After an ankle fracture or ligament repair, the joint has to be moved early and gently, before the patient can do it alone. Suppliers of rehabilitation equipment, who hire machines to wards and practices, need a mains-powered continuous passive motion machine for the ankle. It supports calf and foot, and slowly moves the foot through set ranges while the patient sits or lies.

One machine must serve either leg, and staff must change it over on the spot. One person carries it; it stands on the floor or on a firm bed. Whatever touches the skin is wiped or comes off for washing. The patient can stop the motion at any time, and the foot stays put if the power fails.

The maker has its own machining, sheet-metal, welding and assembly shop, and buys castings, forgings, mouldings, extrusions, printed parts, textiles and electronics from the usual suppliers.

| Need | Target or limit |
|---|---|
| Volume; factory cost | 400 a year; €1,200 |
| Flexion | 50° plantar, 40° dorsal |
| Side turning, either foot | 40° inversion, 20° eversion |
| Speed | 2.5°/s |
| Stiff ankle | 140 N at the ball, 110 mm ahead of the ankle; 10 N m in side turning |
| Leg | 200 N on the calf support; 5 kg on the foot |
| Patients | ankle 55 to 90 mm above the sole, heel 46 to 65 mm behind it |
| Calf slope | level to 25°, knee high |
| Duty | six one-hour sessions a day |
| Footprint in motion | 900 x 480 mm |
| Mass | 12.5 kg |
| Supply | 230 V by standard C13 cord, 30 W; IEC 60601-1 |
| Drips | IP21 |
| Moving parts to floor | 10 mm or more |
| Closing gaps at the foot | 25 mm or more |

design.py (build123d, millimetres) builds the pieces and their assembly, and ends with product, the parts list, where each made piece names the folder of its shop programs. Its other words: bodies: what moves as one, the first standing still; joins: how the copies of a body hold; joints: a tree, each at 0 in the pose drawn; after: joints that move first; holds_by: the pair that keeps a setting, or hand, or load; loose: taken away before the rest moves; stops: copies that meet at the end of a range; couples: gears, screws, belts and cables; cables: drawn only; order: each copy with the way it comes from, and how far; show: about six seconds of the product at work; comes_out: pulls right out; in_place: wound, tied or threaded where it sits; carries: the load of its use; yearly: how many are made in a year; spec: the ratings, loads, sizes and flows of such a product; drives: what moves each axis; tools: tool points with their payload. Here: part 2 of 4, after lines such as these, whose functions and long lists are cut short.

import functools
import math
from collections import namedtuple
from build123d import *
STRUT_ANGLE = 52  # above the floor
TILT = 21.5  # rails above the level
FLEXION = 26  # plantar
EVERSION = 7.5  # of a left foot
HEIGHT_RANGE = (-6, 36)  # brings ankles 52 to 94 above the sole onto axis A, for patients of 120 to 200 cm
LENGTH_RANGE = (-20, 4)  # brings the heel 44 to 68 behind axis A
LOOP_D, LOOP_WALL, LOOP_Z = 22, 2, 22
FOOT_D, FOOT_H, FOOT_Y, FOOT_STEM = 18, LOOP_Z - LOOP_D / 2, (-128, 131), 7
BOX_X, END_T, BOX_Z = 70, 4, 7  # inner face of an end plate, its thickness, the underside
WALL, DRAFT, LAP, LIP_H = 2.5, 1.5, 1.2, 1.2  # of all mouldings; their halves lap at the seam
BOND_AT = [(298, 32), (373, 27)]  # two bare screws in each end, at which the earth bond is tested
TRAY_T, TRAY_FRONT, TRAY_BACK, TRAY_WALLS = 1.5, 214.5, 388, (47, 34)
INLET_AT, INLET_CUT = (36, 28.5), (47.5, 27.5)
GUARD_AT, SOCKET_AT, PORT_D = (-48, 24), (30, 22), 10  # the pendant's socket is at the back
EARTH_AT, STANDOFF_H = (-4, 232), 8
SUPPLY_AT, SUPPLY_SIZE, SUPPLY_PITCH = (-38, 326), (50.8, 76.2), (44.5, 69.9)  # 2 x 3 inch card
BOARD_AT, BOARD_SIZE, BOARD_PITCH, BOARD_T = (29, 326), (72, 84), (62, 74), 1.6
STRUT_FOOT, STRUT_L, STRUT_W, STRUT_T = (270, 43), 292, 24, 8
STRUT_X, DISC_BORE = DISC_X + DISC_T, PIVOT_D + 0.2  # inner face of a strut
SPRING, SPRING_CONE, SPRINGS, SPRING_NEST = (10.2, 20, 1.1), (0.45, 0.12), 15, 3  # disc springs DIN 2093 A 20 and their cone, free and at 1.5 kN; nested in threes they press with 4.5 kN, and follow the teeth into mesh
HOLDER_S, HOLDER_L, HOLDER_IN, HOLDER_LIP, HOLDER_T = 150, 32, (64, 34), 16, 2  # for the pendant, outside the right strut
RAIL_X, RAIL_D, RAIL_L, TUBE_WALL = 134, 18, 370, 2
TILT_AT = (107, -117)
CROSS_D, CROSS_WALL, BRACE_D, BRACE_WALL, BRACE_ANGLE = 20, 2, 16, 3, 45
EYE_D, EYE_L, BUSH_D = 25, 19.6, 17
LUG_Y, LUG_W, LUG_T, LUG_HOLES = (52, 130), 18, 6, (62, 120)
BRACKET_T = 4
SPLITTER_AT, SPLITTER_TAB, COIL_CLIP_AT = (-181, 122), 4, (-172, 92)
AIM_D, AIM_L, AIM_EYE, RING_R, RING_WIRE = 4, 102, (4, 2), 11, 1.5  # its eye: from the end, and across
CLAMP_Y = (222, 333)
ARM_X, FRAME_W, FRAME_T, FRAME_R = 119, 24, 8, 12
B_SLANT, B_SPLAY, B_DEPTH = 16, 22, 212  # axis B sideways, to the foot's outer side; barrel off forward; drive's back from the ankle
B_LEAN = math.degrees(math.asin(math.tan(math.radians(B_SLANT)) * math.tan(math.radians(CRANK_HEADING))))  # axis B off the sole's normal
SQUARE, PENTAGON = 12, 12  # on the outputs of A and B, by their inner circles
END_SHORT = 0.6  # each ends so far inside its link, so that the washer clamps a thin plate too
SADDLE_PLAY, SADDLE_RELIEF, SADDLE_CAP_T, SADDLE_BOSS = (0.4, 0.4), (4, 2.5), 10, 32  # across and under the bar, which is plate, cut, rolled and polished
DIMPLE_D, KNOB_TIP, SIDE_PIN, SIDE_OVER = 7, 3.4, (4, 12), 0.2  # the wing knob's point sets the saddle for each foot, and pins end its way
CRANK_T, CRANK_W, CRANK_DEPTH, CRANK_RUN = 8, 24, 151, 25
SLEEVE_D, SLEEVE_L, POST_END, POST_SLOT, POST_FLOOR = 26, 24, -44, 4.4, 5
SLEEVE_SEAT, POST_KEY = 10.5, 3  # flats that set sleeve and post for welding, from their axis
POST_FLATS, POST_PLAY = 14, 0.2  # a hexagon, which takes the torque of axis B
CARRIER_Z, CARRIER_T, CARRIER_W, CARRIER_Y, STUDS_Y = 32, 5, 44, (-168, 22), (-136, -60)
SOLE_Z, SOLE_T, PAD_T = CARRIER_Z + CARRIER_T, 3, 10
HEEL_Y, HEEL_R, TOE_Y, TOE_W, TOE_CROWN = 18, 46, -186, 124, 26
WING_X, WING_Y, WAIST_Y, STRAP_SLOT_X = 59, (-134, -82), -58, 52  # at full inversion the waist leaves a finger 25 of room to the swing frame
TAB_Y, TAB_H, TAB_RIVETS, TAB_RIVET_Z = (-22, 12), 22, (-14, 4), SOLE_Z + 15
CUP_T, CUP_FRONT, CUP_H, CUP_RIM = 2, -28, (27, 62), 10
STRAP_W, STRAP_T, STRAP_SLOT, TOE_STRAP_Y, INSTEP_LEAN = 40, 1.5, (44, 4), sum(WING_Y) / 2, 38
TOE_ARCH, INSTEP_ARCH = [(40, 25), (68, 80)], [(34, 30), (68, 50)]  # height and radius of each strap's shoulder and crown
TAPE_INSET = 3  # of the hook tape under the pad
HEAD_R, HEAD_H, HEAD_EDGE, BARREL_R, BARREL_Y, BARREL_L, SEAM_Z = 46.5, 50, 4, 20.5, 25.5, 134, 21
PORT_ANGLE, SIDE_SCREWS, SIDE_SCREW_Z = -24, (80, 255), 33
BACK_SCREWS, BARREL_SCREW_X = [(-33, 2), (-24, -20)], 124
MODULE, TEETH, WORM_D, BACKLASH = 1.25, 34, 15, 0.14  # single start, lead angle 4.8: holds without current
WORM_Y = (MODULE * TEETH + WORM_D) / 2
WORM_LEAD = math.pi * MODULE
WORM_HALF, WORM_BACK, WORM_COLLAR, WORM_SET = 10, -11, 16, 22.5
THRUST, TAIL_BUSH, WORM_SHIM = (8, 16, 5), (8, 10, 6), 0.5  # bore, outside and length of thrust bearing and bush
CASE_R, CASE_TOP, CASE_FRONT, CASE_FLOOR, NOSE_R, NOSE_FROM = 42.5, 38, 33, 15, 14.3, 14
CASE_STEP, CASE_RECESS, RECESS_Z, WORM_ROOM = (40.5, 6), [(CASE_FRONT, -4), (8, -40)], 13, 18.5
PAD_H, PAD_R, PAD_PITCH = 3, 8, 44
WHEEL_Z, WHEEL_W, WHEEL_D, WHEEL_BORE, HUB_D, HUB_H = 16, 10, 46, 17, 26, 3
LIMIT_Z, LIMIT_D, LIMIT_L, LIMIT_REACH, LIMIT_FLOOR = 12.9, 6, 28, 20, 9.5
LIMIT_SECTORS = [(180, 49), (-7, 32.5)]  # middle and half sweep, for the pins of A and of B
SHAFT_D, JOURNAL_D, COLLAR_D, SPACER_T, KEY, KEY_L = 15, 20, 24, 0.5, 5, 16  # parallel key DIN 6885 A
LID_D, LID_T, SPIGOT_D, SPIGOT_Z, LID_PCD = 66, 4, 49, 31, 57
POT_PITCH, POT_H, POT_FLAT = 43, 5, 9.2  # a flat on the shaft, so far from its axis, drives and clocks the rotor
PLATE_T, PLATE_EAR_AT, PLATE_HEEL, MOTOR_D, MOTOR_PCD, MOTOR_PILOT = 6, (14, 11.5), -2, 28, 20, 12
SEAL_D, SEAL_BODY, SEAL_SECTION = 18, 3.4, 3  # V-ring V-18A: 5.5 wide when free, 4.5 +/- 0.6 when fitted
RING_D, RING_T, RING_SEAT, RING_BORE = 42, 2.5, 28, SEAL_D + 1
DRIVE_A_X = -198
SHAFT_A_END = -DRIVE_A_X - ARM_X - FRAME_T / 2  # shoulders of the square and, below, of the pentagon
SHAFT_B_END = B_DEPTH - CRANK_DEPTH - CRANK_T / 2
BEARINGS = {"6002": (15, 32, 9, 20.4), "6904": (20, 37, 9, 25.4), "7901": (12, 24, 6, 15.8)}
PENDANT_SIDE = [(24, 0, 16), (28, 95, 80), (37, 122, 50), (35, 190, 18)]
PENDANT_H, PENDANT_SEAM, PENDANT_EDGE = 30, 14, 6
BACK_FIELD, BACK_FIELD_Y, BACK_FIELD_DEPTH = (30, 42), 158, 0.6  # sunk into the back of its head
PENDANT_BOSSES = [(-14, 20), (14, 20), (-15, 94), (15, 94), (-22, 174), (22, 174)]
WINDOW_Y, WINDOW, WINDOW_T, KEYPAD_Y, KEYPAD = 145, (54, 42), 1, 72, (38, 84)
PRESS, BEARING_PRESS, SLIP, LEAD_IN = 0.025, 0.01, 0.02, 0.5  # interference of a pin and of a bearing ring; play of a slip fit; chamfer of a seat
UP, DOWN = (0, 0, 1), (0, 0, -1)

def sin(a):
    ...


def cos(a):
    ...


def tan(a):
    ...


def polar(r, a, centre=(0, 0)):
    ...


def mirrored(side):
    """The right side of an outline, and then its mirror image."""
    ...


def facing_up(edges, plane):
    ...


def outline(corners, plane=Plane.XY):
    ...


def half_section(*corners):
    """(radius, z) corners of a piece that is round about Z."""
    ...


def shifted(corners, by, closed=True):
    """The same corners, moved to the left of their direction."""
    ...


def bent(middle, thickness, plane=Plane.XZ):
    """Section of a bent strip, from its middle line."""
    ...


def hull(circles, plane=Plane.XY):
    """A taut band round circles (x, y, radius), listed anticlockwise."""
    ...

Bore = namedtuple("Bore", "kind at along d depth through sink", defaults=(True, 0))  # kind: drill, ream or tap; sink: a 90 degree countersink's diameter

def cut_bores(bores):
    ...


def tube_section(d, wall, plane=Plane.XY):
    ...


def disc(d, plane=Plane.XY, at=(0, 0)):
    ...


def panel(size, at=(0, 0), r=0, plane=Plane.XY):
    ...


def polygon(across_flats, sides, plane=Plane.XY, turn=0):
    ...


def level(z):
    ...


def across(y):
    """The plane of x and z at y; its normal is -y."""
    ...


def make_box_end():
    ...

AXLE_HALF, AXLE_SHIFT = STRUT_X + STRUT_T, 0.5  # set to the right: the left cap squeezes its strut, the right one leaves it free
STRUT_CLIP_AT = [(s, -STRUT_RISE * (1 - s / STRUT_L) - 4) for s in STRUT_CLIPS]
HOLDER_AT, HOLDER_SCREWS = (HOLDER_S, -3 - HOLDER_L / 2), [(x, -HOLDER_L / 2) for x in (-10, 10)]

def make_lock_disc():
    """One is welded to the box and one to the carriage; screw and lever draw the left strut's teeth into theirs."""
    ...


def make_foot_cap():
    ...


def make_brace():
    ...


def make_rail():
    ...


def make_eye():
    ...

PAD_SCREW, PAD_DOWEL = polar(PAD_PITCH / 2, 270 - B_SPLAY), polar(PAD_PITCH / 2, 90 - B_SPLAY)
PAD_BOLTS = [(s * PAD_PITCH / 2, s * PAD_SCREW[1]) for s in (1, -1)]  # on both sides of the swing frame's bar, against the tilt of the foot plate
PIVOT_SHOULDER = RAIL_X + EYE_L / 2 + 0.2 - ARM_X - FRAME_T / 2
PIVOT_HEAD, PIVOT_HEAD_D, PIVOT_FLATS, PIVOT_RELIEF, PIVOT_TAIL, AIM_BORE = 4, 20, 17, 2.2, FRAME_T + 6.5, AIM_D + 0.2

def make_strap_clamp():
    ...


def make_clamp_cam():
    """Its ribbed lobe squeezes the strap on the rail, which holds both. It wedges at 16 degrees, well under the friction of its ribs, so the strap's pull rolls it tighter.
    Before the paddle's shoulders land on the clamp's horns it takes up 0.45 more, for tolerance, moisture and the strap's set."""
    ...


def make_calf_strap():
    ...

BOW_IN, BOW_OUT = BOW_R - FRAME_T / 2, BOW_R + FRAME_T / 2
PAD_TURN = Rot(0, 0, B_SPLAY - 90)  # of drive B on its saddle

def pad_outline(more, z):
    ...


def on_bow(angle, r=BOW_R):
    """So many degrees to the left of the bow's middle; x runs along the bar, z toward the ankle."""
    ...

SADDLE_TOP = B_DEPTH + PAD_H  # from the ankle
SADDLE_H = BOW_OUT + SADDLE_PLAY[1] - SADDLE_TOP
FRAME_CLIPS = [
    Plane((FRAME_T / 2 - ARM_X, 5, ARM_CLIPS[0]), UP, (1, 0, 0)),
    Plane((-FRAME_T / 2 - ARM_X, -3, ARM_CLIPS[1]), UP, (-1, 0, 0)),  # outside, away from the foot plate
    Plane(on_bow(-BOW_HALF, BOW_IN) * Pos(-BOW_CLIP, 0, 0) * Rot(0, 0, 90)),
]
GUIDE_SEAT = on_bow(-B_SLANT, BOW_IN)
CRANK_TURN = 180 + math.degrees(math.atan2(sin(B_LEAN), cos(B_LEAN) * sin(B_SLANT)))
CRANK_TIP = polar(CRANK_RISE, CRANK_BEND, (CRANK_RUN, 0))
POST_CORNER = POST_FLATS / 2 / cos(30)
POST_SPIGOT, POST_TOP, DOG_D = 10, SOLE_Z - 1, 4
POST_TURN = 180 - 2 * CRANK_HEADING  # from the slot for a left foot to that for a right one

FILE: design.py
def post_slot():
    """The knob's dog presses on its floor, and ends the travel."""
    low, high = -HEIGHT_RANGE[1] - DOG_D / 2, -HEIGHT_RANGE[0] + DOG_D / 2
    return panel((POST_SLOT, high - low), (0, (low + high) / 2), POST_SLOT / 2, across(-POST_FLOOR))


def post_flat():
    return panel((POST_FLATS + 4, 4 * CARRIER_T), (0, CARRIER_Z + 2 * CARRIER_T), plane=across(-POST_KEY))


def post_section():
    r, spigot = POST_CORNER + 0.2, POST_SPIGOT / 2
    return half_section((0, POST_END), (r - 2, POST_END), (r, POST_END + 2), (r, CARRIER_Z), (spigot, CARRIER_Z), (spigot, POST_TOP - 0.5), (spigot - 0.5, POST_TOP), (0, POST_TOP))


def make_post():
    with BuildPart() as post:
        extrude(polygon(POST_FLATS, 6, level(POST_END), 30), POST_TOP - POST_END)
        revolve(post_section(), Axis.Z, mode=Mode.INTERSECT)
        extrude([post_slot(), Rot(0, 0, POST_TURN) * post_slot(), post_flat()], POST_FLATS, mode=Mode.SUBTRACT)
    return post.part


def make_carrier():
    with BuildPart() as carrier:
        with BuildSketch():
            add(panel((CARRIER_W, CARRIER_Y[1] - CARRIER_Y[0]), (0, sum(CARRIER_Y) / 2), 14))
            add(disc(POST_SPIGOT + 0.2) & panel((POST_FLATS, POST_FLATS), (0, POST_FLATS / 2 - POST_KEY - 0.05)), mode=Mode.SUBTRACT)
            with Locations(*[(0, y + sum(LENGTH_RANGE) / 2) for y in STUDS_Y]):
                SlotOverall(LENGTH_RANGE[1] - LENGTH_RANGE[0] + 6, 6.4, rotation=90, mode=Mode.SUBTRACT)
        extrude(amount=CARRIER_T)
    return carrier.part


TOE_END = [(0, TOE_Y - TOE_CROWN, 130), (TOE_W / 2, TOE_Y, 8)]


def make_sole_plate():
    r, half, (front, back) = 1.5 * SOLE_T + 1, SOLE_T / 2, TAB_Y
    root, rim = HEEL_R - 12, HEEL_R + CUP_T + 1
    side = [*TOE_END, (WING_X, WING_Y[0], 60), (WING_X, WING_Y[1], 12), (rim, WAIST_Y, 20), (rim, front - 4), (root, front - 4), (root, back + 4), (rim, back + 4), (rim, HEEL_Y + rim, rim - 2)]
    with BuildPart() as sole:
        with BuildSketch(level(SOLE_Z)):
            add(outline(mirrored(side)))
            with Locations((STRAP_SLOT_X, TOE_STRAP_Y), (-STRAP_SLOT_X, TOE_STRAP_Y)):
                SlotOverall(*STRAP_SLOT, rotation=90, mode=Mode.SUBTRACT)
            with Locations(*[(0, y) for y in STUDS_Y]):
                Circle(3, mode=Mode.SUBTRACT)
        extrude(amount=SOLE_T)
        for s in (1, -1):  # tabs for the heel cup
            extrude(bent([(s * root, SOLE_Z + half), (s * (HEEL_R - half), SOLE_Z + half, r), (s * (HEEL_R - half), SOLE_Z + TAB_H)], SOLE_T, across(back)), back - front)
        with BuildSketch(Plane.YZ):
            with Locations(*[(y, TAB_RIVET_Z) for y in TAB_RIVETS]):
                Circle(4.2 / 2)
        extrude(amount=HEEL_R, both=True, mode=Mode.SUBTRACT)
    return sole.part


def pad_corners():
    wide, narrow = STRAP_SLOT_X - 1, HEEL_R - 8
    return mirrored([*TOE_END, (wide, WING_Y[0], 60), (wide, WING_Y[1], 60), (narrow, TAB_Y[0] - 4, 20), (narrow, HEEL_Y + HEEL_R - 3, narrow - 1)])


def make_sole_pad():
    """Closed-cell foam with a skin that can be wiped with disinfectant. Its underside is loop velour, so that it peels off the plate."""
    with BuildPart() as pad:
        extrude(outline(pad_corners()), PAD_T)
    return pad.part


def make_pad_tape():
    """Self-adhesive hook tape."""
    with BuildPart() as tape:
        extrude(outline(shifted(pad_corners(), TAPE_INSET)), STRAP_T)
    return tape.part


CUP_FOOT = SOLE_Z + SOLE_T
CUP_EDGE = (CUP_H[1] - CUP_H[0]) / sin(INSTEP_LEAN)  # the slanted edge, square to the instep strap
INSTEP_SEAT = Pos(0, *polar(CUP_EDGE / 2, INSTEP_LEAN, (CUP_FRONT, CUP_FOOT + CUP_H[0]))) * Rot(INSTEP_LEAN, 0, 0)


def make_heel_cup():
    r = HEEL_R + CUP_T / 2
    with BuildPart() as cup:
        extrude(bent(mirrored([(r, CUP_FRONT), (r, HEEL_Y + r, r - 2)]), CUP_T, level(CUP_FOOT)), CUP_H[1])
        with BuildSketch(Plane(INSTEP_SEAT * Plane.YZ.location)):
            Rectangle(2 * CUP_EDGE, CUP_EDGE, align=(Align.CENTER, Align.MIN))
            with Locations((0, -CUP_RIM - STRAP_SLOT[1] / 2)):
                SlotOverall(*STRAP_SLOT)
        with BuildSketch(Plane.YZ):
            with Locations(*[(y, TAB_RIVET_Z) for y in TAB_RIVETS]):
                Circle(4.2 / 2)
        extrude(amount=2 * r, both=True, mode=Mode.SUBTRACT)
    return cup.part


# x of a strap's inner and outer leg; z of the loop under the rim, and where it turns in over the rim; shoulder and crown
Strap = namedtuple("Strap", "inner outer low rim shoulder crown")
STRAP_R, STRAP_OFF, STRAP_TURN = 1.5 * STRAP_T, STRAP_T / 2 + 0.44, 55
TOE_LOOP = Strap(STRAP_SLOT_X + STRAP_SLOT[1] / 2 - STRAP_OFF, WING_X + STRAP_OFF, -STRAP_OFF, SOLE_T + 0.3, *TOE_ARCH)
INSTEP_LOOP = Strap(HEEL_R - STRAP_R, HEEL_R + CUP_T + STRAP_R, -CUP_RIM - STRAP_T / 2, -0.5, *INSTEP_ARCH)


def strap_arch(loop):
    return [(loop.inner, loop.rim + 12), (loop.inner, *loop.shoulder), (0, *loop.crown)]


def strap_lap(loop, layer):
    """Middle line of a layer that lies on the strap's shoulder."""
    foot, shoulder, _ = shifted(strap_arch(loop), -layer * STRAP_T, False)
    return [foot, shoulder, polar(17 + layer, 180 - math.degrees(math.atan2(loop.crown[0] - loop.shoulder[0], loop.inner)), shoulder)]


def foot_strap(loop):
    """Loop velour. Each end goes through a slot, snugly round the rim and back up, where its hook tape holds on the strap; so it comes off by hand for washing."""
    foot, shoulder, end = strap_lap(loop, 2)
    eye = [(foot[0], loop.rim + (loop.outer - foot[0]) / tan(STRAP_TURN)), (loop.outer, loop.rim), (loop.outer, loop.low), (loop.inner, loop.low)]
    half = [end, shoulder, *[(*p, STRAP_R) for p in eye], *strap_arch(loop)[1:]]
    with BuildPart() as strap:
        extrude(bent(mirrored(half), STRAP_T), STRAP_W / 2, both=True)
    return strap.part


def strap_tape(loop):
    """Hook tape, sewn under each end of a strap."""
    with BuildPart() as tape:
        extrude(bent(strap_lap(loop, 1), STRAP_T), STRAP_W / 2 - 1, both=True)
    return tape.part


def make_toe_strap():
    return foot_strap(TOE_LOOP)


def make_hook_tape():
    return strap_tape(TOE_LOOP)


def make_instep_strap():
    return foot_strap(INSTEP_LOOP)


def make_instep_tab():
    return strap_tape(INSTEP_LOOP)


# ================================================================ drives: both are built from the same pieces
WORM_AXIS = Plane((0, WORM_Y, SEAM_Z), (0, 1, 0), (1, 0, 0))
BARREL_AXIS = Plane((0, BARREL_Y, SEAM_Z), (0, 1, 0), (1, 0, 0))
PORT = Plane((*polar(HEAD_R, PORT_ANGLE), SEAM_Z), UP, (*polar(1, PORT_ANGLE), 0))


def barrel_corners(inset):
    r = BARREL_R - inset
    return [(0, 0), (r, 0), (r, BARREL_L - 2.4 - inset, HEAD_EDGE - inset), (0, BARREL_L - inset)]


@functools.cache
def drive_body(inset):
    r, edge = HEAD_R - inset, HEAD_EDGE - inset
    with BuildPart() as body:
        revolve(half_section((0, inset), (r - SEAM_Z * tan(DRAFT), inset, edge), (r, SEAM_Z), (r - (HEAD_H - SEAM_Z) * tan(DRAFT), HEAD_H - inset, edge), (0, HEAD_H - inset)), Axis.Z)
        revolve(BARREL_AXIS.location * half_section(*barrel_corners(inset)), Axis(BARREL_AXIS.origin, BARREL_AXIS.z_dir))
    return body.part


def drive_seam(inset):
    """Outline of the covers where they meet."""
    barrel = outline([(c[1], BARREL_Y + c[0], *c[2:]) for c in mirrored(barrel_corners(inset)[1:])], level(SEAM_Z))
    return (barrel + disc(2 * (HEAD_R - inset), level(SEAM_Z))).face()


def screw_well(at, top, more=0):
    """Room for a screw's head, up from z = 0."""
    return Pos(*at, -1) * Solid.make_cone(3.1 + more + (top + 1) * tan(1), 3.1 + more, top + 1)


def cover_half(side):
    keep = Keep.TOP if side > 0 else Keep.BOTTOM
    with BuildPart() as half:
        add(drive_body(0))
        add(drive_body(WALL), mode=Mode.SUBTRACT)
        split(bisect_by=level(SEAM_Z), keep=keep)
    return half.part


def drive_port():
    """Takes the socket's hexagon neck, and keeps it from turning."""
    return polygon(PORT_D + 0.1, 6, PORT)


BARREL_SCREW = (BARREL_SCREW_X, BARREL_Y)


def make_back_cover():
    with BuildPart() as cover:
        add(cover_half(-1))
        extrude(drive_seam(LAP + 0.1) - drive_seam(WALL) - panel((PORT_D + 10, 20), plane=Plane(PORT.origin, PORT.y_dir, UP)), LIP_H, dir=UP)  # lip against drips
        add(screw_well(BARREL_SCREW, SEAM_Z, 1.6) & drive_body(WALL / 2))
        add(screw_well(BARREL_SCREW, SEAM_Z - WALL), mode=Mode.SUBTRACT)
        extrude(pad_outline(0.4, -1), WALL + 1.2, mode=Mode.SUBTRACT)
        extrude(drive_port(), 6, both=True, mode=Mode.SUBTRACT)
        with Locations(BARREL_SCREW, *BACK_SCREWS):
            Hole(3.4 / 2)
    return cover.part


SIDE_R = HEAD_R - (SIDE_SCREW_Z - SEAM_Z) * tan(DRAFT)
FRONT_COVER_BORES = [Bore("drill", (*polar(SIDE_R, a), SIDE_SCREW_Z), (*polar(-1, a), 0), 3.4, 5, sink=6.8) for a in SIDE_SCREWS]


@functools.cache
def front_cover_moulding():
    with BuildPart() as cover:
        add(cover_half(1))
        extrude(drive_seam(LAP), LIP_H + 0.2, dir=UP, mode=Mode.SUBTRACT)
        add(Pos(*BARREL_SCREW, SEAM_Z) * Solid.make_cone(2.9, 3.1, BARREL_R) & drive_body(WALL / 2))
        extrude(disc(2.4, level(SEAM_Z), BARREL_SCREW), BARREL_R - WALL, taper=0.55, mode=Mode.SUBTRACT)
        for a in SIDE_SCREWS:  # pads that bear on the gear case
            extrude(Rot(0, 0, a) * outline([(CASE_R + 0.35, SEAM_Z + 5), (CASE_R + 2, SEAM_Z + 5), (CASE_R + 2, HEAD_H - 2), (CASE_R, HEAD_H - 2)], Plane.XZ), 3.5, both=True)
        extrude(drive_port(), 6, both=True, mode=Mode.SUBTRACT)
        extrude(disc(RING_SEAT, level(HEAD_H - WALL - 1)), WALL + 2, mode=Mode.SUBTRACT)
    return cover.part


def make_front_cover():
    with BuildPart() as cover:
        add(front_cover_moulding())
        cut_bores(FRONT_COVER_BORES)
    return cover.part


def make_dust_ring():
    r, seat, bore = RING_D / 2, RING_SEAT / 2 - 0.1, RING_BORE / 2
    with BuildPart() as ring:
        revolve(half_section((bore, -WALL), (seat - 0.4, -WALL), (seat, 0.4 - WALL), (seat, 0), (r, 0), (r, RING_T - 1), (r - 1, RING_T), (bore, RING_T)), Axis.Z)
    return ring.part


LID_SCREWS = [polar(LID_PCD / 2, a) for a in (0, 90, 180, 270)]
POT_SCREWS = [polar(POT_PITCH / 2, a) for a in (45, 225)]
MOTOR_SCREWS = [polar(MOTOR_PCD / 2, a, (WORM_Y, SEAM_Z)) for a in (45, 135, 225, 315)]
PLATE_EARS = [(PLATE_EAR_AT[0], SEAM_Z + s * PLATE_EAR_AT[1]) for s in (-1, 1)]
BACK_SEAT_Z, BACK_TOP, OUTPUT_TOP = 0, BEARINGS["6002"][2], SPIGOT_Z + BEARINGS["6904"][2]
WORM_END = CASE_FRONT - WORM_SHIM
FRONT_SEAT_X, THRUST_SEAT_X = WORM_END - BEARINGS["7901"][2], WORM_BACK - THRUST[2]
FRONT_FLOOR_X, WORM_TAIL, THRUST_ROOM = FRONT_SEAT_X - 0.3, THRUST_SEAT_X - TAIL_BUSH[2], THRUST[1] + 0.2
BUSH_BORE = Bore("ream", (THRUST_SEAT_X, WORM_Y, SEAM_Z), (-1, 0, 0), TAIL_BUSH[1], TAIL_BUSH[2] + 0.3, False, TAIL_BUSH[1] + 2 * LEAD_IN)
CASE_BACK_BORES = [
    *[Bore("tap", (*p, -PAD_H), UP, 6, 10, False) for p in (PAD_SCREW, *PAD_BOLTS)],
    Bore("ream", (*PAD_DOWEL, -PAD_H), UP, 6 - PRESS, 9, False),
    *[Bore("tap", (*p, WALL), UP, 3, 7, False) for p in BACK_SCREWS],
]
CASE_TOP_BORES = [
    *[Bore("tap", (*p, CASE_TOP), DOWN, 3, 7, False) for p in LID_SCREWS if p != LID_SCREWS[1]],
    Bore("tap", (*LID_SCREWS[1], CASE_TOP), DOWN, 3, 10),
    Bore("tap", (WORM_SET, WORM_Y, CASE_TOP), DOWN, 5, 10),  # reaches the worm's set screw; grease plug
]
CASE_FRONT_BORES = [Bore("tap", (CASE_FRONT, *p), (-1, 0, 0), 4, 8.2, False) for p in PLATE_EARS]
CASE_SIDE_BORES = [Bore("tap", (*polar(CASE_R, a), SIDE_SCREW_Z), (*polar(-1, a), 0), 3, 6, False) for a in SIDE_SCREWS]
WHEEL_ROOM, BACK_RELIEF = WHEEL_D + 1.5, 25
FRONT_SEAT_D = BEARINGS["7901"][1]  # H7: the outer ring slides in with the worm, and the shim sets it


def bearing_seat(name):
    return BEARINGS[name][1] - BEARING_PRESS


def led_in(r, mouth):
    return (r, mouth - LEAD_IN), (r + LEAD_IN, mouth)


def case_outline(z=0):
    side = WORM_Y + NOSE_R
    with BuildSketch() as shape:
        Circle(CASE_R)
        add(outline([(0, 0), (CASE_FRONT, 0), (CASE_FRONT, side), (NOSE_FROM + 10, side, 5), (NOSE_FROM, side - 5)]))
        split(bisect_by=Plane.YZ.offset(CASE_FRONT), keep=Keep.BOTTOM)
        fillet(shape.vertices().sort_by_distance((NOSE_FROM, CASE_R, 0))[0], 11)
    return level(z) * shape.face()


def case_recess(z=0):
    """Room for the socket and the wires."""
    a, b = (Vector(*p) for p in CASE_RECESS)
    return outline([tuple(a + (a - b) * 0.2)[:2], tuple(b + (b - a) * 0.2)[:2], (CASE_FRONT + 15, -CASE_R - 10)], level(z))


def nose_outline(x=0):
    """What is left of the case where it reaches into the barrel."""
    return hull([(WORM_Y, SEAM_Z, NOSE_R), (WORM_Y - 4, CASE_TOP - 0.5, 2), (-CASE_R - 5, CASE_TOP, 2), (-CASE_R - 5, -PAD_H - 1, 2), (8, -PAD_H - 1, 2)], Plane.YZ.offset(x))


def limit_room(middle, sweep, z=0):
    """A limit pin sweeps this sector, and meets its sides 2 to 4 degrees beyond the range."""
    apex = (LIMIT_D / 2 / sin(sweep), 0)
    with BuildSketch() as sector:
        add(outline([apex, *[polar(3 * LIMIT_REACH, 180 + s * sweep, apex) for s in (-1, 1)]]))
        Circle(LIMIT_REACH + 2.7, mode=Mode.INTERSECT)
        fillet(sector.vertices().filter_by(lambda v: abs(v.Y) > 1), 3.2)
    return Pos(0, 0, z) * Rot(0, 0, middle - 180) * sector.face()


def make_gear_case():
    back, front, relief, thrust, room = bearing_seat("6002") / 2, FRONT_SEAT_D / 2, BACK_RELIEF / 2, THRUST_ROOM / 2, WORM_ROOM / 2
    with BuildPart() as case:
        extrude(case_outline(WALL), CASE_TOP - WALL, dir=UP)
        extrude(tube_section(200, 100 - CASE_STEP[0]), CASE_STEP[1], mode=Mode.SUBTRACT)
        extrude(pad_outline(0, -PAD_H), PAD_H + WALL)
        extrude(case_recess(RECESS_Z), CASE_TOP, mode=Mode.SUBTRACT)
        extrude(panel((200, 200), plane=Plane.YZ.offset(NOSE_FROM)) - nose_outline(NOSE_FROM), CASE_FRONT, dir=(1, 0, 0), mode=Mode.SUBTRACT)
        revolve(half_section((0, BACK_SEAT_Z - 0.8), (relief, BACK_SEAT_Z - 0.8), (relief, BACK_SEAT_Z), (back, BACK_SEAT_Z), *led_in(back, CASE_FLOOR), (WHEEL_ROOM / 2, CASE_FLOOR),
                             (WHEEL_ROOM / 2, SPIGOT_Z - 0.5), (SPIGOT_D / 2, SPIGOT_Z - 0.5), *led_in(SPIGOT_D / 2, CASE_TOP), (0, CASE_TOP)), Axis.Z, mode=Mode.SUBTRACT)
        extrude([limit_room(*sector, LIMIT_FLOOR) for sector in LIMIT_SECTORS], CASE_FLOOR - LIMIT_FLOOR, dir=UP, mode=Mode.SUBTRACT)
        bore = half_section((0, THRUST_SEAT_X), (thrust, THRUST_SEAT_X), (thrust, WORM_BACK), (room, WORM_BACK), (room, FRONT_FLOOR_X), (front, FRONT_FLOOR_X), *led_in(front, CASE_FRONT), (0, CASE_FRONT))
        revolve(WORM_AXIS.location * bore, Axis(WORM_AXIS.origin, WORM_AXIS.z_dir), mode=Mode.SUBTRACT)
        cut_bores([BUSH_BORE, *CASE_BACK_BORES, *CASE_TOP_BORES, *CASE_FRONT_BORES, *CASE_SIDE_BORES])
    return case.part


LID_TOP, LID_BORE = CASE_TOP + LID_T, 30
LID_BORES = [*[Bore("drill", (*p, LID_TOP), DOWN, 3.4, LID_T, sink=6.8) for p in LID_SCREWS], *[Bore("tap", (*p, LID_TOP), DOWN, 3, 6, False) for p in POT_SCREWS]]


def make_case_lid():
    r, spigot, seat, bore = LID_D / 2, SPIGOT_D / 2 - 0.02, bearing_seat("6904") / 2, LID_BORE / 2
    with BuildPart() as lid:
        revolve(half_section((seat + 0.5, SPIGOT_Z), (spigot - 0.5, SPIGOT_Z), (spigot, SPIGOT_Z + 0.5), (spigot, CASE_TOP), (r, CASE_TOP), (r, LID_TOP), (bore, LID_TOP), (bore, OUTPUT_TOP), (seat, OUTPUT_TOP), (seat, SPIGOT_Z + 0.5)), Axis.Z)
        cut_bores(LID_BORES)
    return lid.part


PLATE_BORES = [*[Bore("drill", (*p, 0), UP, 3.4, PLATE_T, sink=6.8) for p in MOTOR_SCREWS], *[Bore("drill", (*p, PLATE_T), DOWN, 4.5, PLATE_T) for p in PLATE_EARS], Bore("ream", (WORM_Y, SEAM_Z, PLATE_T), DOWN, MOTOR_PILOT, PLATE_T, sink=MOTOR_PILOT + 0.8)]


def make_motor_plate():
    """Carries the gearmotor, and takes the worm's forward thrust, on its heel and two screws. These have play, so that the motor's shaft aligns it."""
    ears = [(*p, 5) for p in PLATE_EARS]
    with BuildPart() as plate:
        extrude(hull([(BARREL_Y, SEAM_Z, BARREL_R - WALL - 0.6), ears[1], *[(PLATE_HEEL + 3, z, 3) for _, z in reversed(PLATE_EARS)], ears[0]]), PLATE_T)
        cut_bores(PLATE_BORES)
    return plate.part


WORM_TIP, WORM_ROOT, WORM_NECK = WORM_D / 2 + MODULE, WORM_D / 2 - 1.25 * MODULE, 5.75
WORM_GAP = WORM_LEAD / 2 - 2.5 * MODULE * tan(20)  # width at the root
WORM_HUB = 7.5
WORM_BORES = [Bore("tap", (0, WORM_HUB, WORM_SET), (0, -1, 0), 4, 5.4)]
WORM_JOURNALS = THRUST[0] - SLIP, BEARINGS["7901"][0] + BEARING_PRESS
WORM_SOCKET = Bore("ream", (0, 0, WORM_END), DOWN, 6, 14.5, False, 6.8)  # couples it to the gearmotor's shaft


def worm_blank(stock=0):
    back, front = (d / 2 + stock for d in WORM_JOURNALS)
    return half_section((0, WORM_TAIL), (back - 0.5 - stock, WORM_TAIL), (back, WORM_TAIL + 0.5 + stock), (back, WORM_BACK), (WORM_NECK, WORM_BACK), (WORM_NECK, -WORM_HALF),
                        (WORM_TIP, -WORM_HALF), (WORM_TIP, WORM_HALF), (WORM_NECK, WORM_HALF), (WORM_NECK, WORM_COLLAR), (WORM_HUB, WORM_COLLAR), (WORM_HUB, FRONT_SEAT_X),
                        (front, FRONT_SEAT_X), (front, WORM_END - 0.5 - stock), (front - 0.5 - stock, WORM_END), (0, WORM_END))


def make_worm():
    out = WORM_TIP + 0.1
    wide = WORM_GAP / 2 + (out - WORM_ROOT) * tan(20)
    groove = Solid.sweep(half_section((WORM_ROOT, -WORM_GAP / 2), (out, -wide), (out, wide), (WORM_ROOT, WORM_GAP / 2)), Wire([Edge.make_helix(WORM_LEAD, WORM_LEAD, WORM_D / 2)]), is_frenet=True)
    with BuildPart() as worm:
        revolve(worm_blank(), Axis.Z)
        for turn in range(-3, 3):
            add(Pos(0, 0, turn * WORM_LEAD) * groove, mode=Mode.SUBTRACT)
        cut_bores([WORM_SOCKET, *WORM_BORES])
    return worm.part


def tooth_gap(off):
    """Section of the gap that a hob of the worm's shape rolls into the wheel, so far off its middle plane."""
    pitch, hob = MODULE * TEETH / 2, WORM_TIP + MODULE / 4
    root = WORM_Y - math.sqrt(hob * hob - off * off)

    def flank(r, side):
        reach = []
        for roll in (k / 400 for k in range(-200, 201)):
            y = WORM_Y - r * math.cos(roll)
            if (out := math.hypot(y, off)) <= hob + 1e-6:
                half = WORM_LEAD / 4 + BACKLASH / 2 - (out - WORM_D / 2) * tan(20)
                reach.append(roll + (half - r * math.sin(roll) + side * MODULE / 2 * math.atan2(off, y)) / pitch)
        return polar(r, 90 + side * math.degrees(max(reach)))

    top = WHEEL_D / 2 + 0.1
    sides = [[flank(root + (top - root) * f * f, side) for f in (0, 0.2, 0.4, 0.6, 0.8, 1)] for side in (-1, 1)]
    return facing_up([Edge.make_spline(sides[0]), Edge.make_line(sides[0][-1], sides[1][-1]), Edge.make_spline(sides[1][::-1]), Edge.make_line(sides[1][0], sides[0][0])], level(SEAM_Z + off))


WHEEL_TOP, KEYWAY_TO = WHEEL_Z + WHEEL_W + HUB_H, WHEEL_BORE / 2 + 2.3


def make_worm_wheel():
    """Throated: its teeth wrap the worm, and bear on a line."""
    r, bore, rim = WHEEL_D / 2, WHEEL_BORE / 2, WHEEL_Z + WHEEL_W
    gap = Solid.make_loft([tooth_gap(f * (WHEEL_W / 2 + 0.1)).outer_wire() for f in (-1, -0.5, 0, 0.5, 1)])
    with BuildPart() as wheel:
        revolve(half_section((bore + 0.4, WHEEL_Z), (r, WHEEL_Z), (r, rim), (HUB_D / 2, rim), (HUB_D / 2, WHEEL_TOP), (bore + 0.5, WHEEL_TOP), (bore, WHEEL_TOP - 0.5), (bore, WHEEL_Z + 0.4)), Axis.Z)
        revolve(disc(WORM_D - 2 * MODULE, Plane.XZ, (WORM_Y, SEAM_Z)), Axis.Z, mode=Mode.SUBTRACT)
        add([Rot(0, 0, 360 * k / TEETH) * gap for k in range(TEETH)], mode=Mode.SUBTRACT)
        extrude(panel((KEY, KEYWAY_TO), (0, KEYWAY_TO / 2)), WHEEL_TOP, mode=Mode.SUBTRACT)
    return wheel.part


def key_outline():
    return panel((KEY, KEY_L), (0, WHEEL_TOP - 0.3 - KEY_L / 2), KEY / 2, across(WHEEL_BORE / 2 - 3))


# shoulder and its diameter; size, sides, length and turn of the end; the screw and its depth; the turn of the potentiometer's flat from the keyway
Output = namedtuple("Output", "shoulder d flats sides length turn screw deep clock")
OUTPUT_TURNS = [teeth * 360 / TEETH for teeth in (2, -16)]  # a worm's set screw stands under its plug at each whole tooth
FLEXION_OUTPUT = Output(SHAFT_A_END, SHAFT_D, SQUARE, 4, FRAME_T - END_SHORT, (B_LEAN + FLEXION - OUTPUT_TURNS[0]) % 90, 6, 13, 0)
INVERSION_OUTPUT = Output(SHAFT_B_END, SEAL_D, PENTAGON, 5, CRANK_T - END_SHORT, (CRANK_TURN + EVERSION + 90 - B_SPLAY - OUTPUT_TURNS[1]) % 72, 8, 16, 180)
COLLAR_TOP = SPIGOT_Z - SPACER_T
LIMIT_BORE = Bore("ream", (-WHEEL_BORE / 2, 0, LIMIT_Z), (1, 0, 0), LIMIT_D - PRESS, WHEEL_BORE)


def shaft_blank(output):
    """Only the output bearing is tight on it."""
    back, seat, free, neck, out = ((d - SLIP) / 2 for d in (SHAFT_D, WHEEL_BORE, JOURNAL_D, SEAL_D, output.d))
    tight, tip, end = (JOURNAL_D + BEARING_PRESS) / 2, output.flats / 2 + 0.5, output.shoulder + output.length
    step = lambda r, z, onward: [(r, z - 0.5), (r - 0.5, z), (onward, z)] if onward < r else []
    return half_section((0, BACK_SEAT_Z), (back - 0.5, BACK_SEAT_Z), (back, BACK_SEAT_Z + 0.5), (back, BACK_TOP), (seat, BACK_TOP), (seat, WHEEL_TOP), (COLLAR_D / 2, WHEEL_TOP), (COLLAR_D / 2, COLLAR_TOP),
                        (tight, COLLAR_TOP), (tight, OUTPUT_TOP), (free, OUTPUT_TOP + 1), *step(free, LID_TOP + POT_H, neck), *step(neck, HEAD_H + RING_T + 0.5, out), (out, end - out + tip), (tip, end), (0, end))


def shaft_bore(output):
    return Bore("tap", (0, 0, output.shoulder + output.length), DOWN, output.screw, output.deep, False, output.screw + 0.6)


def end_outline(output):
    return polygon(output.flats - 0.04, output.sides, level(output.shoulder), output.turn)


def pot_flat(output):
    """It puts the wiper near the middle of its track when the limit pin is in the middle of its sector."""
    return Rot(0, 0, output.clock) * panel((JOURNAL_D, POT_H + 3), (0, LID_TOP + POT_H / 2 + 1), plane=across(POT_FLAT))


def output_shaft(output):
    with BuildPart() as shaft:
        revolve(shaft_blank(output), Axis.Z)
        extrude(disc(COLLAR_D, level(output.shoulder)) - end_outline(output), output.length, dir=UP, mode=Mode.SUBTRACT)
        extrude([key_outline(), pot_flat(output)], -KEY, mode=Mode.SUBTRACT)
        cut_bores([shaft_bore(output), LIMIT_BORE])
    return shaft.part


def make_flexion_shaft():
    return output_shaft(FLEXION_OUTPUT)


def make_inversion_shaft():
    return output_shaft(INVERSION_OUTPUT)


# ================================================================ pendant
def pendant_outline(inset, z=PENDANT_SEAM):
    return outline(shifted(mirrored(PENDANT_SIDE), inset), level(z))


@functools.cache
def pendant_body(inset, side):
    height = (PENDANT_H - PENDANT_SEAM if side > 0 else PENDANT_SEAM) - inset
    with BuildPart() as body:
        extrude(pendant_outline(inset) if side > 0 else -pendant_outline(inset), height, taper=3)
        fillet(body.faces().sort_by(Axis.Z)[-1 if side > 0 else 0].edges(), PENDANT_EDGE - inset)
    return body.part


def cord_port():
    return disc(PORT_D - 2, across(0), (0, PENDANT_SEAM))

def make_pendant_back():
    with BuildPart() as shell:
        add(pendant_body(0, -1))
        add(pendant_body(WALL, -1), mode=Mode.SUBTRACT)
        extrude(pendant_outline(LAP + 0.1) - pendant_outline(WALL) - panel((16, 12), plane=level(PENDANT_SEAM)), LIP_H, dir=UP)
        for p in PENDANT_BOSSES:
            add(screw_well(p, PENDANT_SEAM, 1.6) & pendant_body(WALL / 2, -1))
            add(screw_well(p, PENDANT_SEAM - WALL), mode=Mode.SUBTRACT)
        with Locations(*PENDANT_BOSSES):
            Hole(3.2 / 2)
        extrude(panel(BACK_FIELD, (0, BACK_FIELD_Y), 6), BACK_FIELD_DEPTH, taper=10, mode=Mode.SUBTRACT)
        extrude(cord_port(), 5, both=True, mode=Mode.SUBTRACT)
    return shell.part


KEYPAD_SLOT_Y, DISPLAY_PINS_Y, CORD_PLUG = KEYPAD_Y + KEYPAD[1] / 2 - 5, WINDOW_Y - 17, (0, 34)


def make_pendant_front():
    top = level(PENDANT_H)
    with BuildPart() as shell:
        add(pendant_body(0, 1))
        add(pendant_body(WALL, 1), mode=Mode.SUBTRACT)
        extrude(pendant_outline(LAP), LIP_H + 0.2, mode=Mode.SUBTRACT)
        for p in PENDANT_BOSSES:
            add(Pos(*p, PENDANT_SEAM + BOARD_T) * Solid.make_cone(3, 3.2, PENDANT_H - PENDANT_SEAM - BOARD_T - 1.5))
            extrude(disc(2.45, level(PENDANT_SEAM), p), PENDANT_H - PENDANT_SEAM - WALL - 0.3, taper=0.55, mode=Mode.SUBTRACT)
        extrude([panel((w + 0.4, h + 0.4), (0, y), 3, top) for y, (w, h) in ((WINDOW_Y, WINDOW), (KEYPAD_Y, KEYPAD))], -1, mode=Mode.SUBTRACT)
        extrude([panel((WINDOW[0] - 8, WINDOW[1] - 8), (0, WINDOW_Y), 1, top), panel((22, 3), (0, KEYPAD_SLOT_Y), 1, top)], -WALL - 0.5, mode=Mode.SUBTRACT)
        extrude(cord_port(), 5, both=True, mode=Mode.SUBTRACT)
    return shell.part


def make_pendant_window():
    with BuildPart() as window:
        extrude(panel(WINDOW, r=3), WINDOW_T)
    return window.part


PENDANT_BOARD = mirrored([(19, 14), (21, 118), (28, 126), (28, 176), (24, 180)])


def make_pendant_board():
    with BuildPart() as board:
        with BuildSketch():
            add(outline(PENDANT_BOARD))
            with Locations(*PENDANT_BOSSES):
                Circle(3.2 / 2, mode=Mode.SUBTRACT)
        extrude(amount=BOARD_T)
    return board.part


# ================================================================ bought pieces
KEY_SIZE = {3: 2, 4: 2.5, 5: 3, 6: 4, 8: 5}


def shank(d, length):
    tip = min(0.12 * d, 0.6)
    return [(0, -length), (d / 2 - tip, -length), (d / 2, tip - length)]


def turned(*corners, hexagon=None):
    """A round piece; hexagon: across flats, bottom and depth of a key's socket."""
    with BuildPart() as piece:
        revolve(half_section(*corners), Axis.Z)
        if hexagon:
            extrude(polygon(hexagon[0], 6, level(hexagon[1])), hexagon[2], mode=Mode.SUBTRACT)
    return piece.part


def make_button_screw(d, length):
    r, h = {3: 5.7, 4: 7.6, 5: 9.5, 6: 10.5, 8: 14}[d] / 2, 0.55 * d
    return turned(*shank(d, length), (d / 2, 0), (r, 0), (r, 0.15 * h), (0.8 * r, 0.72 * h, 0.6 * d), (0.5 * r, h), (0, h), hexagon=(KEY_SIZE[d], 0.4 * h, h))


def make_countersunk_screw(d, length):
    return turned(*shank(d, length), (d / 2, -0.62 * d), (1.12 * d, 0), (0, 0), hexagon=(KEY_SIZE[d], -0.44 * d, d))


def make_set_screw(d, length):
    return turned(*shank(d, length), (d / 2, 0), (0, 0), hexagon=(d / 2, -0.39 * d, d))


def make_tapping_screw(length):
    with BuildPart() as screw:
        revolve(half_section((0, -length), (0.3, -length), (1.45, 2.3 - length), (1.45, 0), (2.75, 0), (2.75, 1.4), (1.8, 2.4), (0, 2.4)), Axis.Z)
        for size in ((3, 0.6), (0.6, 3)):
            extrude(panel(size, plane=level(1.1)), 2, mode=Mode.SUBTRACT)
    return screw.part


def make_washer(bore, outside, thickness):
    with BuildPart() as washer:
        extrude(tube_section(outside, (outside - bore) / 2), thickness)
    return washer.part


def make_nut(d, flats, height, collar=0):
    with BuildPart() as nut:
        extrude(polygon(flats, 6, turn=30), height)
        if collar:
            revolve(half_section((0, height), (0.47 * flats, height), (0.4 * flats, height + collar), (0, height + collar)), Axis.Z)
        Hole(d / 2)
    return nut.part


def make_dowel(d, length):
    c = d / 10
    return turned((0, 0), (d / 2 - c, 0), (d / 2, c), (d / 2, length - c), (d / 2 - c, length), (0, length))


def make_stud(d, length):
    return turned((0, 0), (d / 2, 0), (d / 2, length - 0.5), (d / 2 - 0.5, length), (0, length))


def make_rivet(grip):
    return turned((0, -grip - 2.4), (2.6, -grip - 2.4, 2.2), (3.5, -grip), (2, -grip), (2, 0), (3.5, 0), (2.6, 2.4, 2.2), (0, 2.4))


def make_inner_ring(name):
    bore, _, width, shoulder = BEARINGS[name]
    return make_washer(bore, shoulder, width)


def make_outer_ring(name):
    _, outside, width, shoulder = BEARINGS[name]
    r, inner = outside / 2, shoulder / 2 + 0.25
    return turned((inner, 0), (r - 0.3, 0), (r, 0.3), (r, width - 0.3), (r - 0.3, width), (inner, width))


def make_thrust_washer(bore, outside, thickness):
    """Half of a thrust ball bearing: the washer of the shaft, or that of the housing with its balls."""
    r = outside / 2
    return turned((bore / 2, 0), (r - 0.2, 0), (r, 0.2), (r, thickness - 0.2), (r - 0.2, thickness), (bore / 2, thickness))


def make_tail_bush():
    bore, r, length = TAIL_BUSH[0] / 2 + 0.02, (TAIL_BUSH[1] + PRESS) / 2, TAIL_BUSH[2]
    return turned((bore, 0), (r - 0.3, 0), (r, 0.3), (r, length), (bore + 0.3, length), (bore, length - 0.3))


def make_shaft_seal():
    """V-ring V-18A as fitted, its lip bent back by 1: it keeps drips out of drive B, whose shaft points up."""
    r, top = SEAL_D / 2, SHAFT_B_END - HEAD_H - RING_T
    rim, body = r + SEAL_SECTION, top - SEAL_BODY
    return turned((r - 0.3, top), (r - 0.3, 0.8), (r + 0.7, 0.8), (rim - 0.4, -0.04), (rim, -0.04), (rim, 0.4), (r + 1.2, body), (rim, body), (rim - 0.6, top))


def make_key():
    with BuildPart() as key:
        extrude(key_outline(), -KEY)
    return key.part


MOTOR_L, MOTOR_TERMINAL, HALL_D, HALL_L = 74, 9, 14, 5  # the Hall sensor and its magnet sit on the motor's tail


def make_gearmotor():
    r, pilot = MOTOR_D / 2, MOTOR_PILOT / 2 - 0.05
    with BuildPart() as motor:
        revolve(half_section((3.1, -3), (pilot, -3), (pilot, 0), (r, 0), (r, 38), (r - 0.2, 38), (r - 0.2, MOTOR_L), (HALL_D / 2, MOTOR_L), (HALL_D / 2, MOTOR_L + HALL_L), (0, MOTOR_L + HALL_L), (0, 6), (3.1, 6)), Axis.Z)
        cut_bores([Bore("drill", (*polar(MOTOR_PCD / 2, a), 0), UP, 3, 6.5) for a in (45, 135, 225, 315)])
        with Locations((0, MOTOR_TERMINAL, MOTOR_L + 1), (0, -MOTOR_TERMINAL, MOTOR_L + 1)):
            Box(2.8, 0.5, 6)
    return motor.part


def make_gearmotor_shaft():
    with BuildPart() as shaft:
        revolve(half_section((0, -19), (2.6, -19), (2.99, -18.6), (2.99, 5.8), (0, 5.8)), Axis.Z)
        extrude(panel((6, 1), (0, 3), plane=level(-19)), 13, mode=Mode.SUBTRACT)
    return shaft.part


POT_D, POT_ROTOR_D = 36, 24


def make_potentiometer():
    with BuildPart() as pot:
        extrude(disc(POT_D), POT_H)
        extrude(hull([(*p, 3.5) for p in POT_SCREWS]), 1.5)
        extrude(panel((6, 8), (POT_D / 2 + 1, -3)), 3)  # terminals
        extrude([disc(3.2, at=p) for p in POT_SCREWS] + [disc(POT_ROTOR_D + 0.4)], POT_H, mode=Mode.SUBTRACT)
    return pot.part


def make_pot_rotor():
    with BuildPart() as rotor:
        extrude(disc(POT_ROTOR_D), POT_H - 0.4)
        extrude(disc(JOURNAL_D - 0.08) & panel((JOURNAL_D, JOURNAL_D), (0, POT_FLAT - 0.02 - JOURNAL_D / 2)), POT_H, mode=Mode.SUBTRACT)
    return rotor.part


def make_socket(*behind):
    """M8 socket; z = 0 is the panel's outer face."""
    with BuildPart() as socket:
        revolve(half_section(*behind, (4, 10), (0, 10)), Axis.Z)
        extrude(polygon(14, 6), 3)
    return socket.part


def make_drive_socket():
    wall = WALL + 0.65  # its groove takes both covers
    with BuildPart() as socket:
        add(make_socket((0, -wall - 6), (4, -wall - 6), (4, -wall - 3), (7, -wall - 3), (7, -wall), (4, -wall)))
        extrude(polygon(PORT_D, 6), -wall)
    return socket.part


PLUG_L = 36


def make_plug():
    return turned((4, 3), (5.5, 3), (6, 3.5), (6, 12), (5, 12), (5, 21), (4, 22), (3, PLUG_L), (0, PLUG_L), (0, 10), (4, 10))


def make_bend_guard(neck, wall, cable):
    return turned((cable / 2, -wall - 2), (neck / 2 + 1, -wall - 2), (neck / 2 + 1.5, -wall), (neck / 2, -wall), (neck / 2, 0), (neck / 2 + 1.5, 0), (neck / 2 + 1.5, 4), (neck / 2, 5), (cable / 2 + 0.8, 32), (cable / 2, 32))


INLET_DEPTH, INLET_TABS, TAB, RECEPTACLE = 31, [(x, -6) for x in (-16, -6, 4)], (0.8, 6.3, 9), (4, 8, 20)  # earth, live and neutral


def make_inlet():
    """IEC 60320 C14, with two fuses and the main switch."""
    w, h = INLET_CUT
    with BuildPart() as inlet:
        extrude(panel((w + 4, h + 4), r=2), 3)
        extrude(panel((w - 0.2, h - 0.2)), -INLET_DEPTH)
        extrude([panel(TAB[:2], p, plane=level(-INLET_DEPTH)) for p in INLET_TABS], -TAB[2])
        extrude(outline(mirrored([(12, -8), (12, 3), (7, 8)]), Plane((-10, 0, 3))), -16, mode=Mode.SUBTRACT)
        with Locations((-17, -2, -7), (-3, -2, -7), (-10, 2, -7)):
            Box(2, 4, 12)
        extrude(panel((6, 18), (7.5, 0), 1, level(3)), 1)  # fuse drawer
        extrude(outline([(-8, 3), (8, 3), (8, 7), (0, 4.5), (-8, 4)], Plane.YZ.offset(13)), 9)  # rocker
        with Locations((0, h / 2, -TRAY_T - 1.55), (0, -h / 2, -TRAY_T - 1.55)):  # barbs
            Box(12, 1, 3)
    return inlet.part


def make_receptacle():
    with BuildPart() as receptacle:
        extrude(panel(RECEPTACLE[:2], r=1), -RECEPTACLE[2])
        extrude(panel((TAB[0] - 0.04, TAB[1])), -TAB[2] - 0.5, mode=Mode.SUBTRACT)
        extrude(disc(2, level(-TAB[2])), -RECEPTACLE[2], mode=Mode.SUBTRACT)  # the wire is crimped in
    return receptacle.part


def make_supply():
    w, length = SUPPLY_SIZE
    with BuildPart() as supply:
        with BuildSketch():
            Rectangle(w, length)
            with GridLocations(*SUPPLY_PITCH, 2, 2):
                Circle(3.2 / 2, mode=Mode.SUBTRACT)
        extrude(amount=BOARD_T)
        top = level(BOARD_T)
        extrude(panel((26, 24), (-8, 6), 2, top), 20)  # transformer
        extrude(disc(18, top, (10, -16)), 22)  # reservoir
        extrude([panel((3, 30), (21, 8), plane=top), panel((14, 12), (-12, -17), 1, top)], 17)  # heat sink, choke
        extrude([disc(8, top, (x, 25)) for x in (-10, 0, 10)], 15)
        extrude([panel((14, 6), (0, y), plane=top) for y in (-33, 34)], 10)  # headers
    return supply.part


def make_foot():
    r, stem, wall = FOOT_D / 2, FOOT_STEM / 2, LOOP_WALL + 1.1
    return turned((0, -FOOT_H), (r, -FOOT_H, 2.5), (r, -3), (7, -1), (7, 0), (stem, 0), (stem, wall), (stem + 0.7, wall), (stem - 1, wall + 3), (0, wall + 3))


def lobed_head(d, z, height):
    with BuildPart() as head:
        revolve(half_section((0, z), (d / 2, z, 2.5), (d / 2, z + height, 3), (0, z + height)), Axis.Z)
        extrude([disc(d / 5, level(z), polar(0.56 * d, a)) for a in range(0, 360, 45)], height, mode=Mode.SUBTRACT)
    return head.part


def make_thumb_screw():
    with BuildPart() as screw:
        revolve(half_section(*shank(5, 14), (2.5, 0), (5.5, 0), (5.5, 4), (0, 4)), Axis.Z)
        add(lobed_head(16, 4, 9))
    return screw.part


def make_height_knob():
    with BuildPart() as knob:
        revolve(half_section((0, 0), (DOG_D / 2, 0), (DOG_D / 2, 2.2), (3, 2.2), (3, 14), (5.5, 14), (6.5, 20), (0, 20)), Axis.Z)
        add(lobed_head(30, 20, 12))
    return knob.part


def make_length_knob():
    with BuildPart() as knob:
        revolve(half_section((0, 0), (7, 0), (7.5, 11), (0, 11)), Axis.Z)
        add(lobed_head(30, 11, 12))
        extrude(disc(6), 15, mode=Mode.SUBTRACT)
    return knob.part


def make_wing_knob():
    with BuildPart() as knob:
        with BuildSketch(level(21)):
            Ellipse(20, 10)
        extrude(amount=15)
        fillet(knob.edges().filter_by(GeomType.ELLIPSE), 3.5)
        revolve(half_section((0, 0), (KNOB_TIP / 2, 0), (4, 4 - KNOB_TIP / 2), (4, 16), (6.5, 16), (7.5, 23), (0, 23)), Axis.Z)
    return knob.part


def make_clamp_lever():
    with BuildPart() as lever:
        loft([panel((14, 17), r=4, plane=Plane((0, 0, 22), UP, (1, 0, 0))), panel((7, 11), r=3, plane=Plane((66, 0, 39), UP, (1, 0, 0)))])
        revolve(half_section((0, 0), (9, 0), (9, 10), (11, 11), (10.5, 33, 3), (0, 33)), Axis.Z)
        extrude(disc(10), 19, mode=Mode.SUBTRACT)
    return lever.part


SPRING_H = SPRING[2] + SPRING_CONE[1]
SPRING_SET = SPRING_H + (SPRING_NEST - 1) * SPRING[2]  # height of a nested set


def make_disc_spring():
    """As the tight lever presses it; z = 0 is half way up."""
    bore, r, half = SPRING[0] / 2, SPRING[1] / 2, SPRING_H / 2
    return turned((r, -half), (r, SPRING[2] - half), (bore, half), (bore, half - SPRING[2]))


def make_bush():
    bore, r = SHAFT_D / 2 + 0.03, BUSH_D / 2 + 0.04
    return turned((bore, -1), (11.5, -1), (11.5, 0), (r, 0), (r, 16), (bore, 16))


def make_rail_plug():
    """Its rim keeps the clamps on the rail. Its ribs are left off."""
    r, rim = RAIL_D / 2 - TUBE_WALL + 0.045, RAIL_D / 2 + 1.2
    return turned((0, -12), (r - 0.6, -12), (r, -11), (r, 0), (rim, 0), (rim, 3.5, 1.5), (r, 3.5), (r - 0.5, 2.5), (0, 2.5))


def make_key_ring():
    with BuildPart() as ring:
        Torus(RING_R, RING_WIRE / 2)
    return ring.part


CLIP_T, CLIP_WAY = 2, (0, 9, 4.4)


def make_cable_clip():
    with BuildPart() as clip:
        extrude(outline([(4.5, 9), (-4.5, 9), (-4.5, -4.5, 3), (4.5, -4.5, 3)]), CLIP_T)
        extrude(disc(8.6, Plane.YZ, CLIP_WAY[1:]), 4.5, both=True)
        extrude(disc(6.2, Plane.YZ, CLIP_WAY[1:]), 5, both=True, mode=Mode.SUBTRACT)
        extrude(disc(4.3), CLIP_T, mode=Mode.SUBTRACT)
    return clip.part


def make_splitter():
    with BuildPart() as splitter:
        extrude(hull([(0, 0, 5), (14, 0, 5)]), SPLITTER_TAB)
        extrude(panel((16, 26), (14, 0), 4), 11)
        extrude(disc(4.3), SPLITTER_TAB, mode=Mode.SUBTRACT)
    return splitter.part


def make_earth_tag():
    with BuildPart() as tag:
        extrude(hull([(0, 0, 4), (12, 0, 2)]), 0.8)
        extrude(panel((8, 3.6), (13, 0)), 3.6)
        Hole(4.3 / 2)
    return tag.part


def make_display():
    with BuildPart() as display:
        extrude(panel((20.3, 2.5), (0, DISPLAY_PINS_Y - WINDOW_Y)), 5)  # header
        extrude(panel((WINDOW[0] - 2, WINDOW[1] - 2), plane=level(5)), 6.5)
    return display.part


def make_keypad():
    with BuildPart() as keypad:
        extrude(panel(KEYPAD, r=3), 1)
        with BuildSketch(level(1)):
            with Locations((0, 10)):
                with GridLocations(17, 15, 2, 4):
                    Circle(5.5)
            with Locations((0, -23)):  # start
                SlotOverall(22, 8)
            with Locations((0, -34.5)):  # stop
                SlotOverall(30, 11)
        extrude(amount=0.8)
    return keypad.part


# ================================================================ frames of the links
def at(frame, *p):
    return tuple((frame * Pos(*p)).position)


def way(frame, *v):
    return tuple(Vector(at(frame, *v)) - frame.position)


def pointing(p, z, x=None):
    return Plane(origin=p, x_dir=x, z_dir=z).location


LEFT, RIGHT = (1, 0, 0), (-1, 0, 0)
BASE = Location()
STRUT = pointing((0, *STRUT_FOOT), LEFT, (0, -cos(STRUT_ANGLE), sin(STRUT_ANGLE)))
TILT_PIVOT = Pos(at(STRUT, STRUT_L, 0, 0))
CARRIAGE = TILT_PIVOT * Rot(TILT, 0, 0) * Pos(0, -TILT_AT[0], -TILT_AT[1])
SWING = CARRIAGE * Rot(FLEXION + B_LEAN - 90, 0, 0)
AXIS_B = SWING * Rot(0, -B_SLANT, 0)
DRIVE_A = CARRIAGE * pointing((DRIVE_A_X, 0, 0), LEFT, (0, 1, 0))
DRIVE_B = AXIS_B * Pos(0, 0, -B_DEPTH) * PAD_TURN
SADDLE, GUIDE = SWING * on_bow(B_SLANT, SADDLE_TOP), SWING * GUIDE_SEAT
SADDLE_CAP = SADDLE * Pos(0, 0, -SADDLE_H - SADDLE_CAP_T)
WING_KNOB = SWING * on_bow(B_SLANT, BOW_OUT) * pointing((0, 0, (DIMPLE_D - KNOB_TIP) / 2), DOWN, LEFT)
DRIVES = [DRIVE_A, DRIVE_B]
OUTPUTS = [drive * Rot(0, 0, turn) for drive, turn in zip(DRIVES, OUTPUT_TURNS)]
WORMS = [drive * WORM_AXIS.location for drive in DRIVES]
CRANK = AXIS_B * Rot(0, 0, CRANK_TURN + EVERSION) * Pos(0, 0, -CRANK_DEPTH)
SOLE_TURN = AXIS_B * Rot(0, 0, EVERSION) * Rot(0, B_SLANT, 0) * Rot(-B_LEAN, 0, 0)
FOOT = Location(at(CRANK, CRANK_TIP[0], 0, CRANK_TIP[1]), SOLE_TURN.orientation)
TOES, INSTEP = FOOT * Pos(0, TOE_STRAP_Y, SOLE_Z), FOOT * INSTEP_SEAT
SIDES = [Location(), Rot(0, 0, 180)]  # left, right
STRAPS = [CARRIAGE * Pos(0, y, 0) * side for side in SIDES for y in CLAMP_Y]
CLAMPS = [strap * Pos(RAIL_X, 0, 0) for strap in STRAPS]
BRACES = [CARRIAGE * Pos(0, *TILT_AT) * side * Pos(RAIL_X + TILT_AT[1] / tan(BRACE_ANGLE), 0, 0) * Rot(0, 90 - BRACE_ANGLE, 0) for side in SIDES]
CAPS = [STRUT * Pos(0, 0, AXLE_HALF), STRUT * pointing((0, 0, -AXLE_HALF - AXLE_SHIFT), DOWN)]
LEVER = TILT_PIVOT * pointing((STRUT_X + STRUT_T + 1.96 + SPRINGS / SPRING_NEST * SPRING_SET, 0, 0), LEFT, (0, -sin(10), -cos(10)))
AIM = Pos(at(CARRIAGE, ARM_X + FRAME_T / 2 + PIVOT_SHOULDER + PIVOT_HEAD + 1.2, 0, 0)) * Rot(90, 0, 0)
RING = AIM * Pos(0, -RING_R, 0) * Rot(0, 90, 0)
CLIPS = [*[STRUT * Pos(*p, -STRUT_X) for p in STRUT_CLIP_AT], CARRIAGE * pointing((*COIL_CLIP_AT, -LUG_T / 2 - BRACKET_T), DOWN, (0, 1, 0)), *[SWING * seat.location for seat in FRAME_CLIPS]]
SPLITTER = CARRIAGE * pointing((*SPLITTER_AT, -LUG_T / 2 - BRACKET_T), DOWN, LEFT)
INLET = pointing((INLET_AT[0], TRAY_FRONT, INLET_AT[1]), (0, -1, 0), LEFT)
GUARD = pointing((GUARD_AT[0], TRAY_FRONT, GUARD_AT[1]), (0, -1, 0))
PORTS = [*[drive * PORT.location for drive in DRIVES], pointing((SOCKET_AT[0], TRAY_BACK, SOCKET_AT[1]), (0, 1, 0), LEFT)]
BONDS = [pointing((s * (BOX_X + END_T), *p), (s, 0, 0)) for s in (1, -1) for p in BOND_AT]
CARD_Z = BOX_Z + STANDOFF_H
SUPPLY, BOARD = Pos(*SUPPLY_AT, CARD_Z), Pos(*BOARD_AT, CARD_Z)
HOLDER = STRUT * pointing((*HOLDER_AT, -STRUT_X - STRUT_T), DOWN, LEFT)
PENDANT_REST = PENDANT_SIDE[1][1] + (HOLDER_IN[0] / 2 - PENDANT_SIDE[1][0]) * (PENDANT_SIDE[2][1] - PENDANT_SIDE[1][1]) / (PENDANT_SIDE[2][0] - PENDANT_SIDE[1][0])
PENDANT = HOLDER * Pos(0, -PENDANT_REST, HOLDER_T + 2.6)
CORD_GUARD = PENDANT * pointing((0, 0, PENDANT_SEAM), (0, -1, 0))


def heads(frame, bores, proud=0):
    """Where a screw's head stands at each of these holes."""
    return [frame * pointing(Vector(b.at) - Vector(b.along) * proud, -Vector(b.along)) for b in bores]


if __name__ == "__main__":
    foot, box_end, lock_disc, cap = make_foot(), make_box_end(), make_lock_disc(), make_foot_cap()
    brace, rail, eye, bush, rail_plug, clip, plug = make_brace(), make_rail(), make_eye(), make_bush(), make_rail_plug(), make_cable_clip(), make_plug()
    clamp, cam, calf_strap, rivet = make_strap_clamp(), make_clamp_cam(), make_calf_strap(), make_rivet(5)
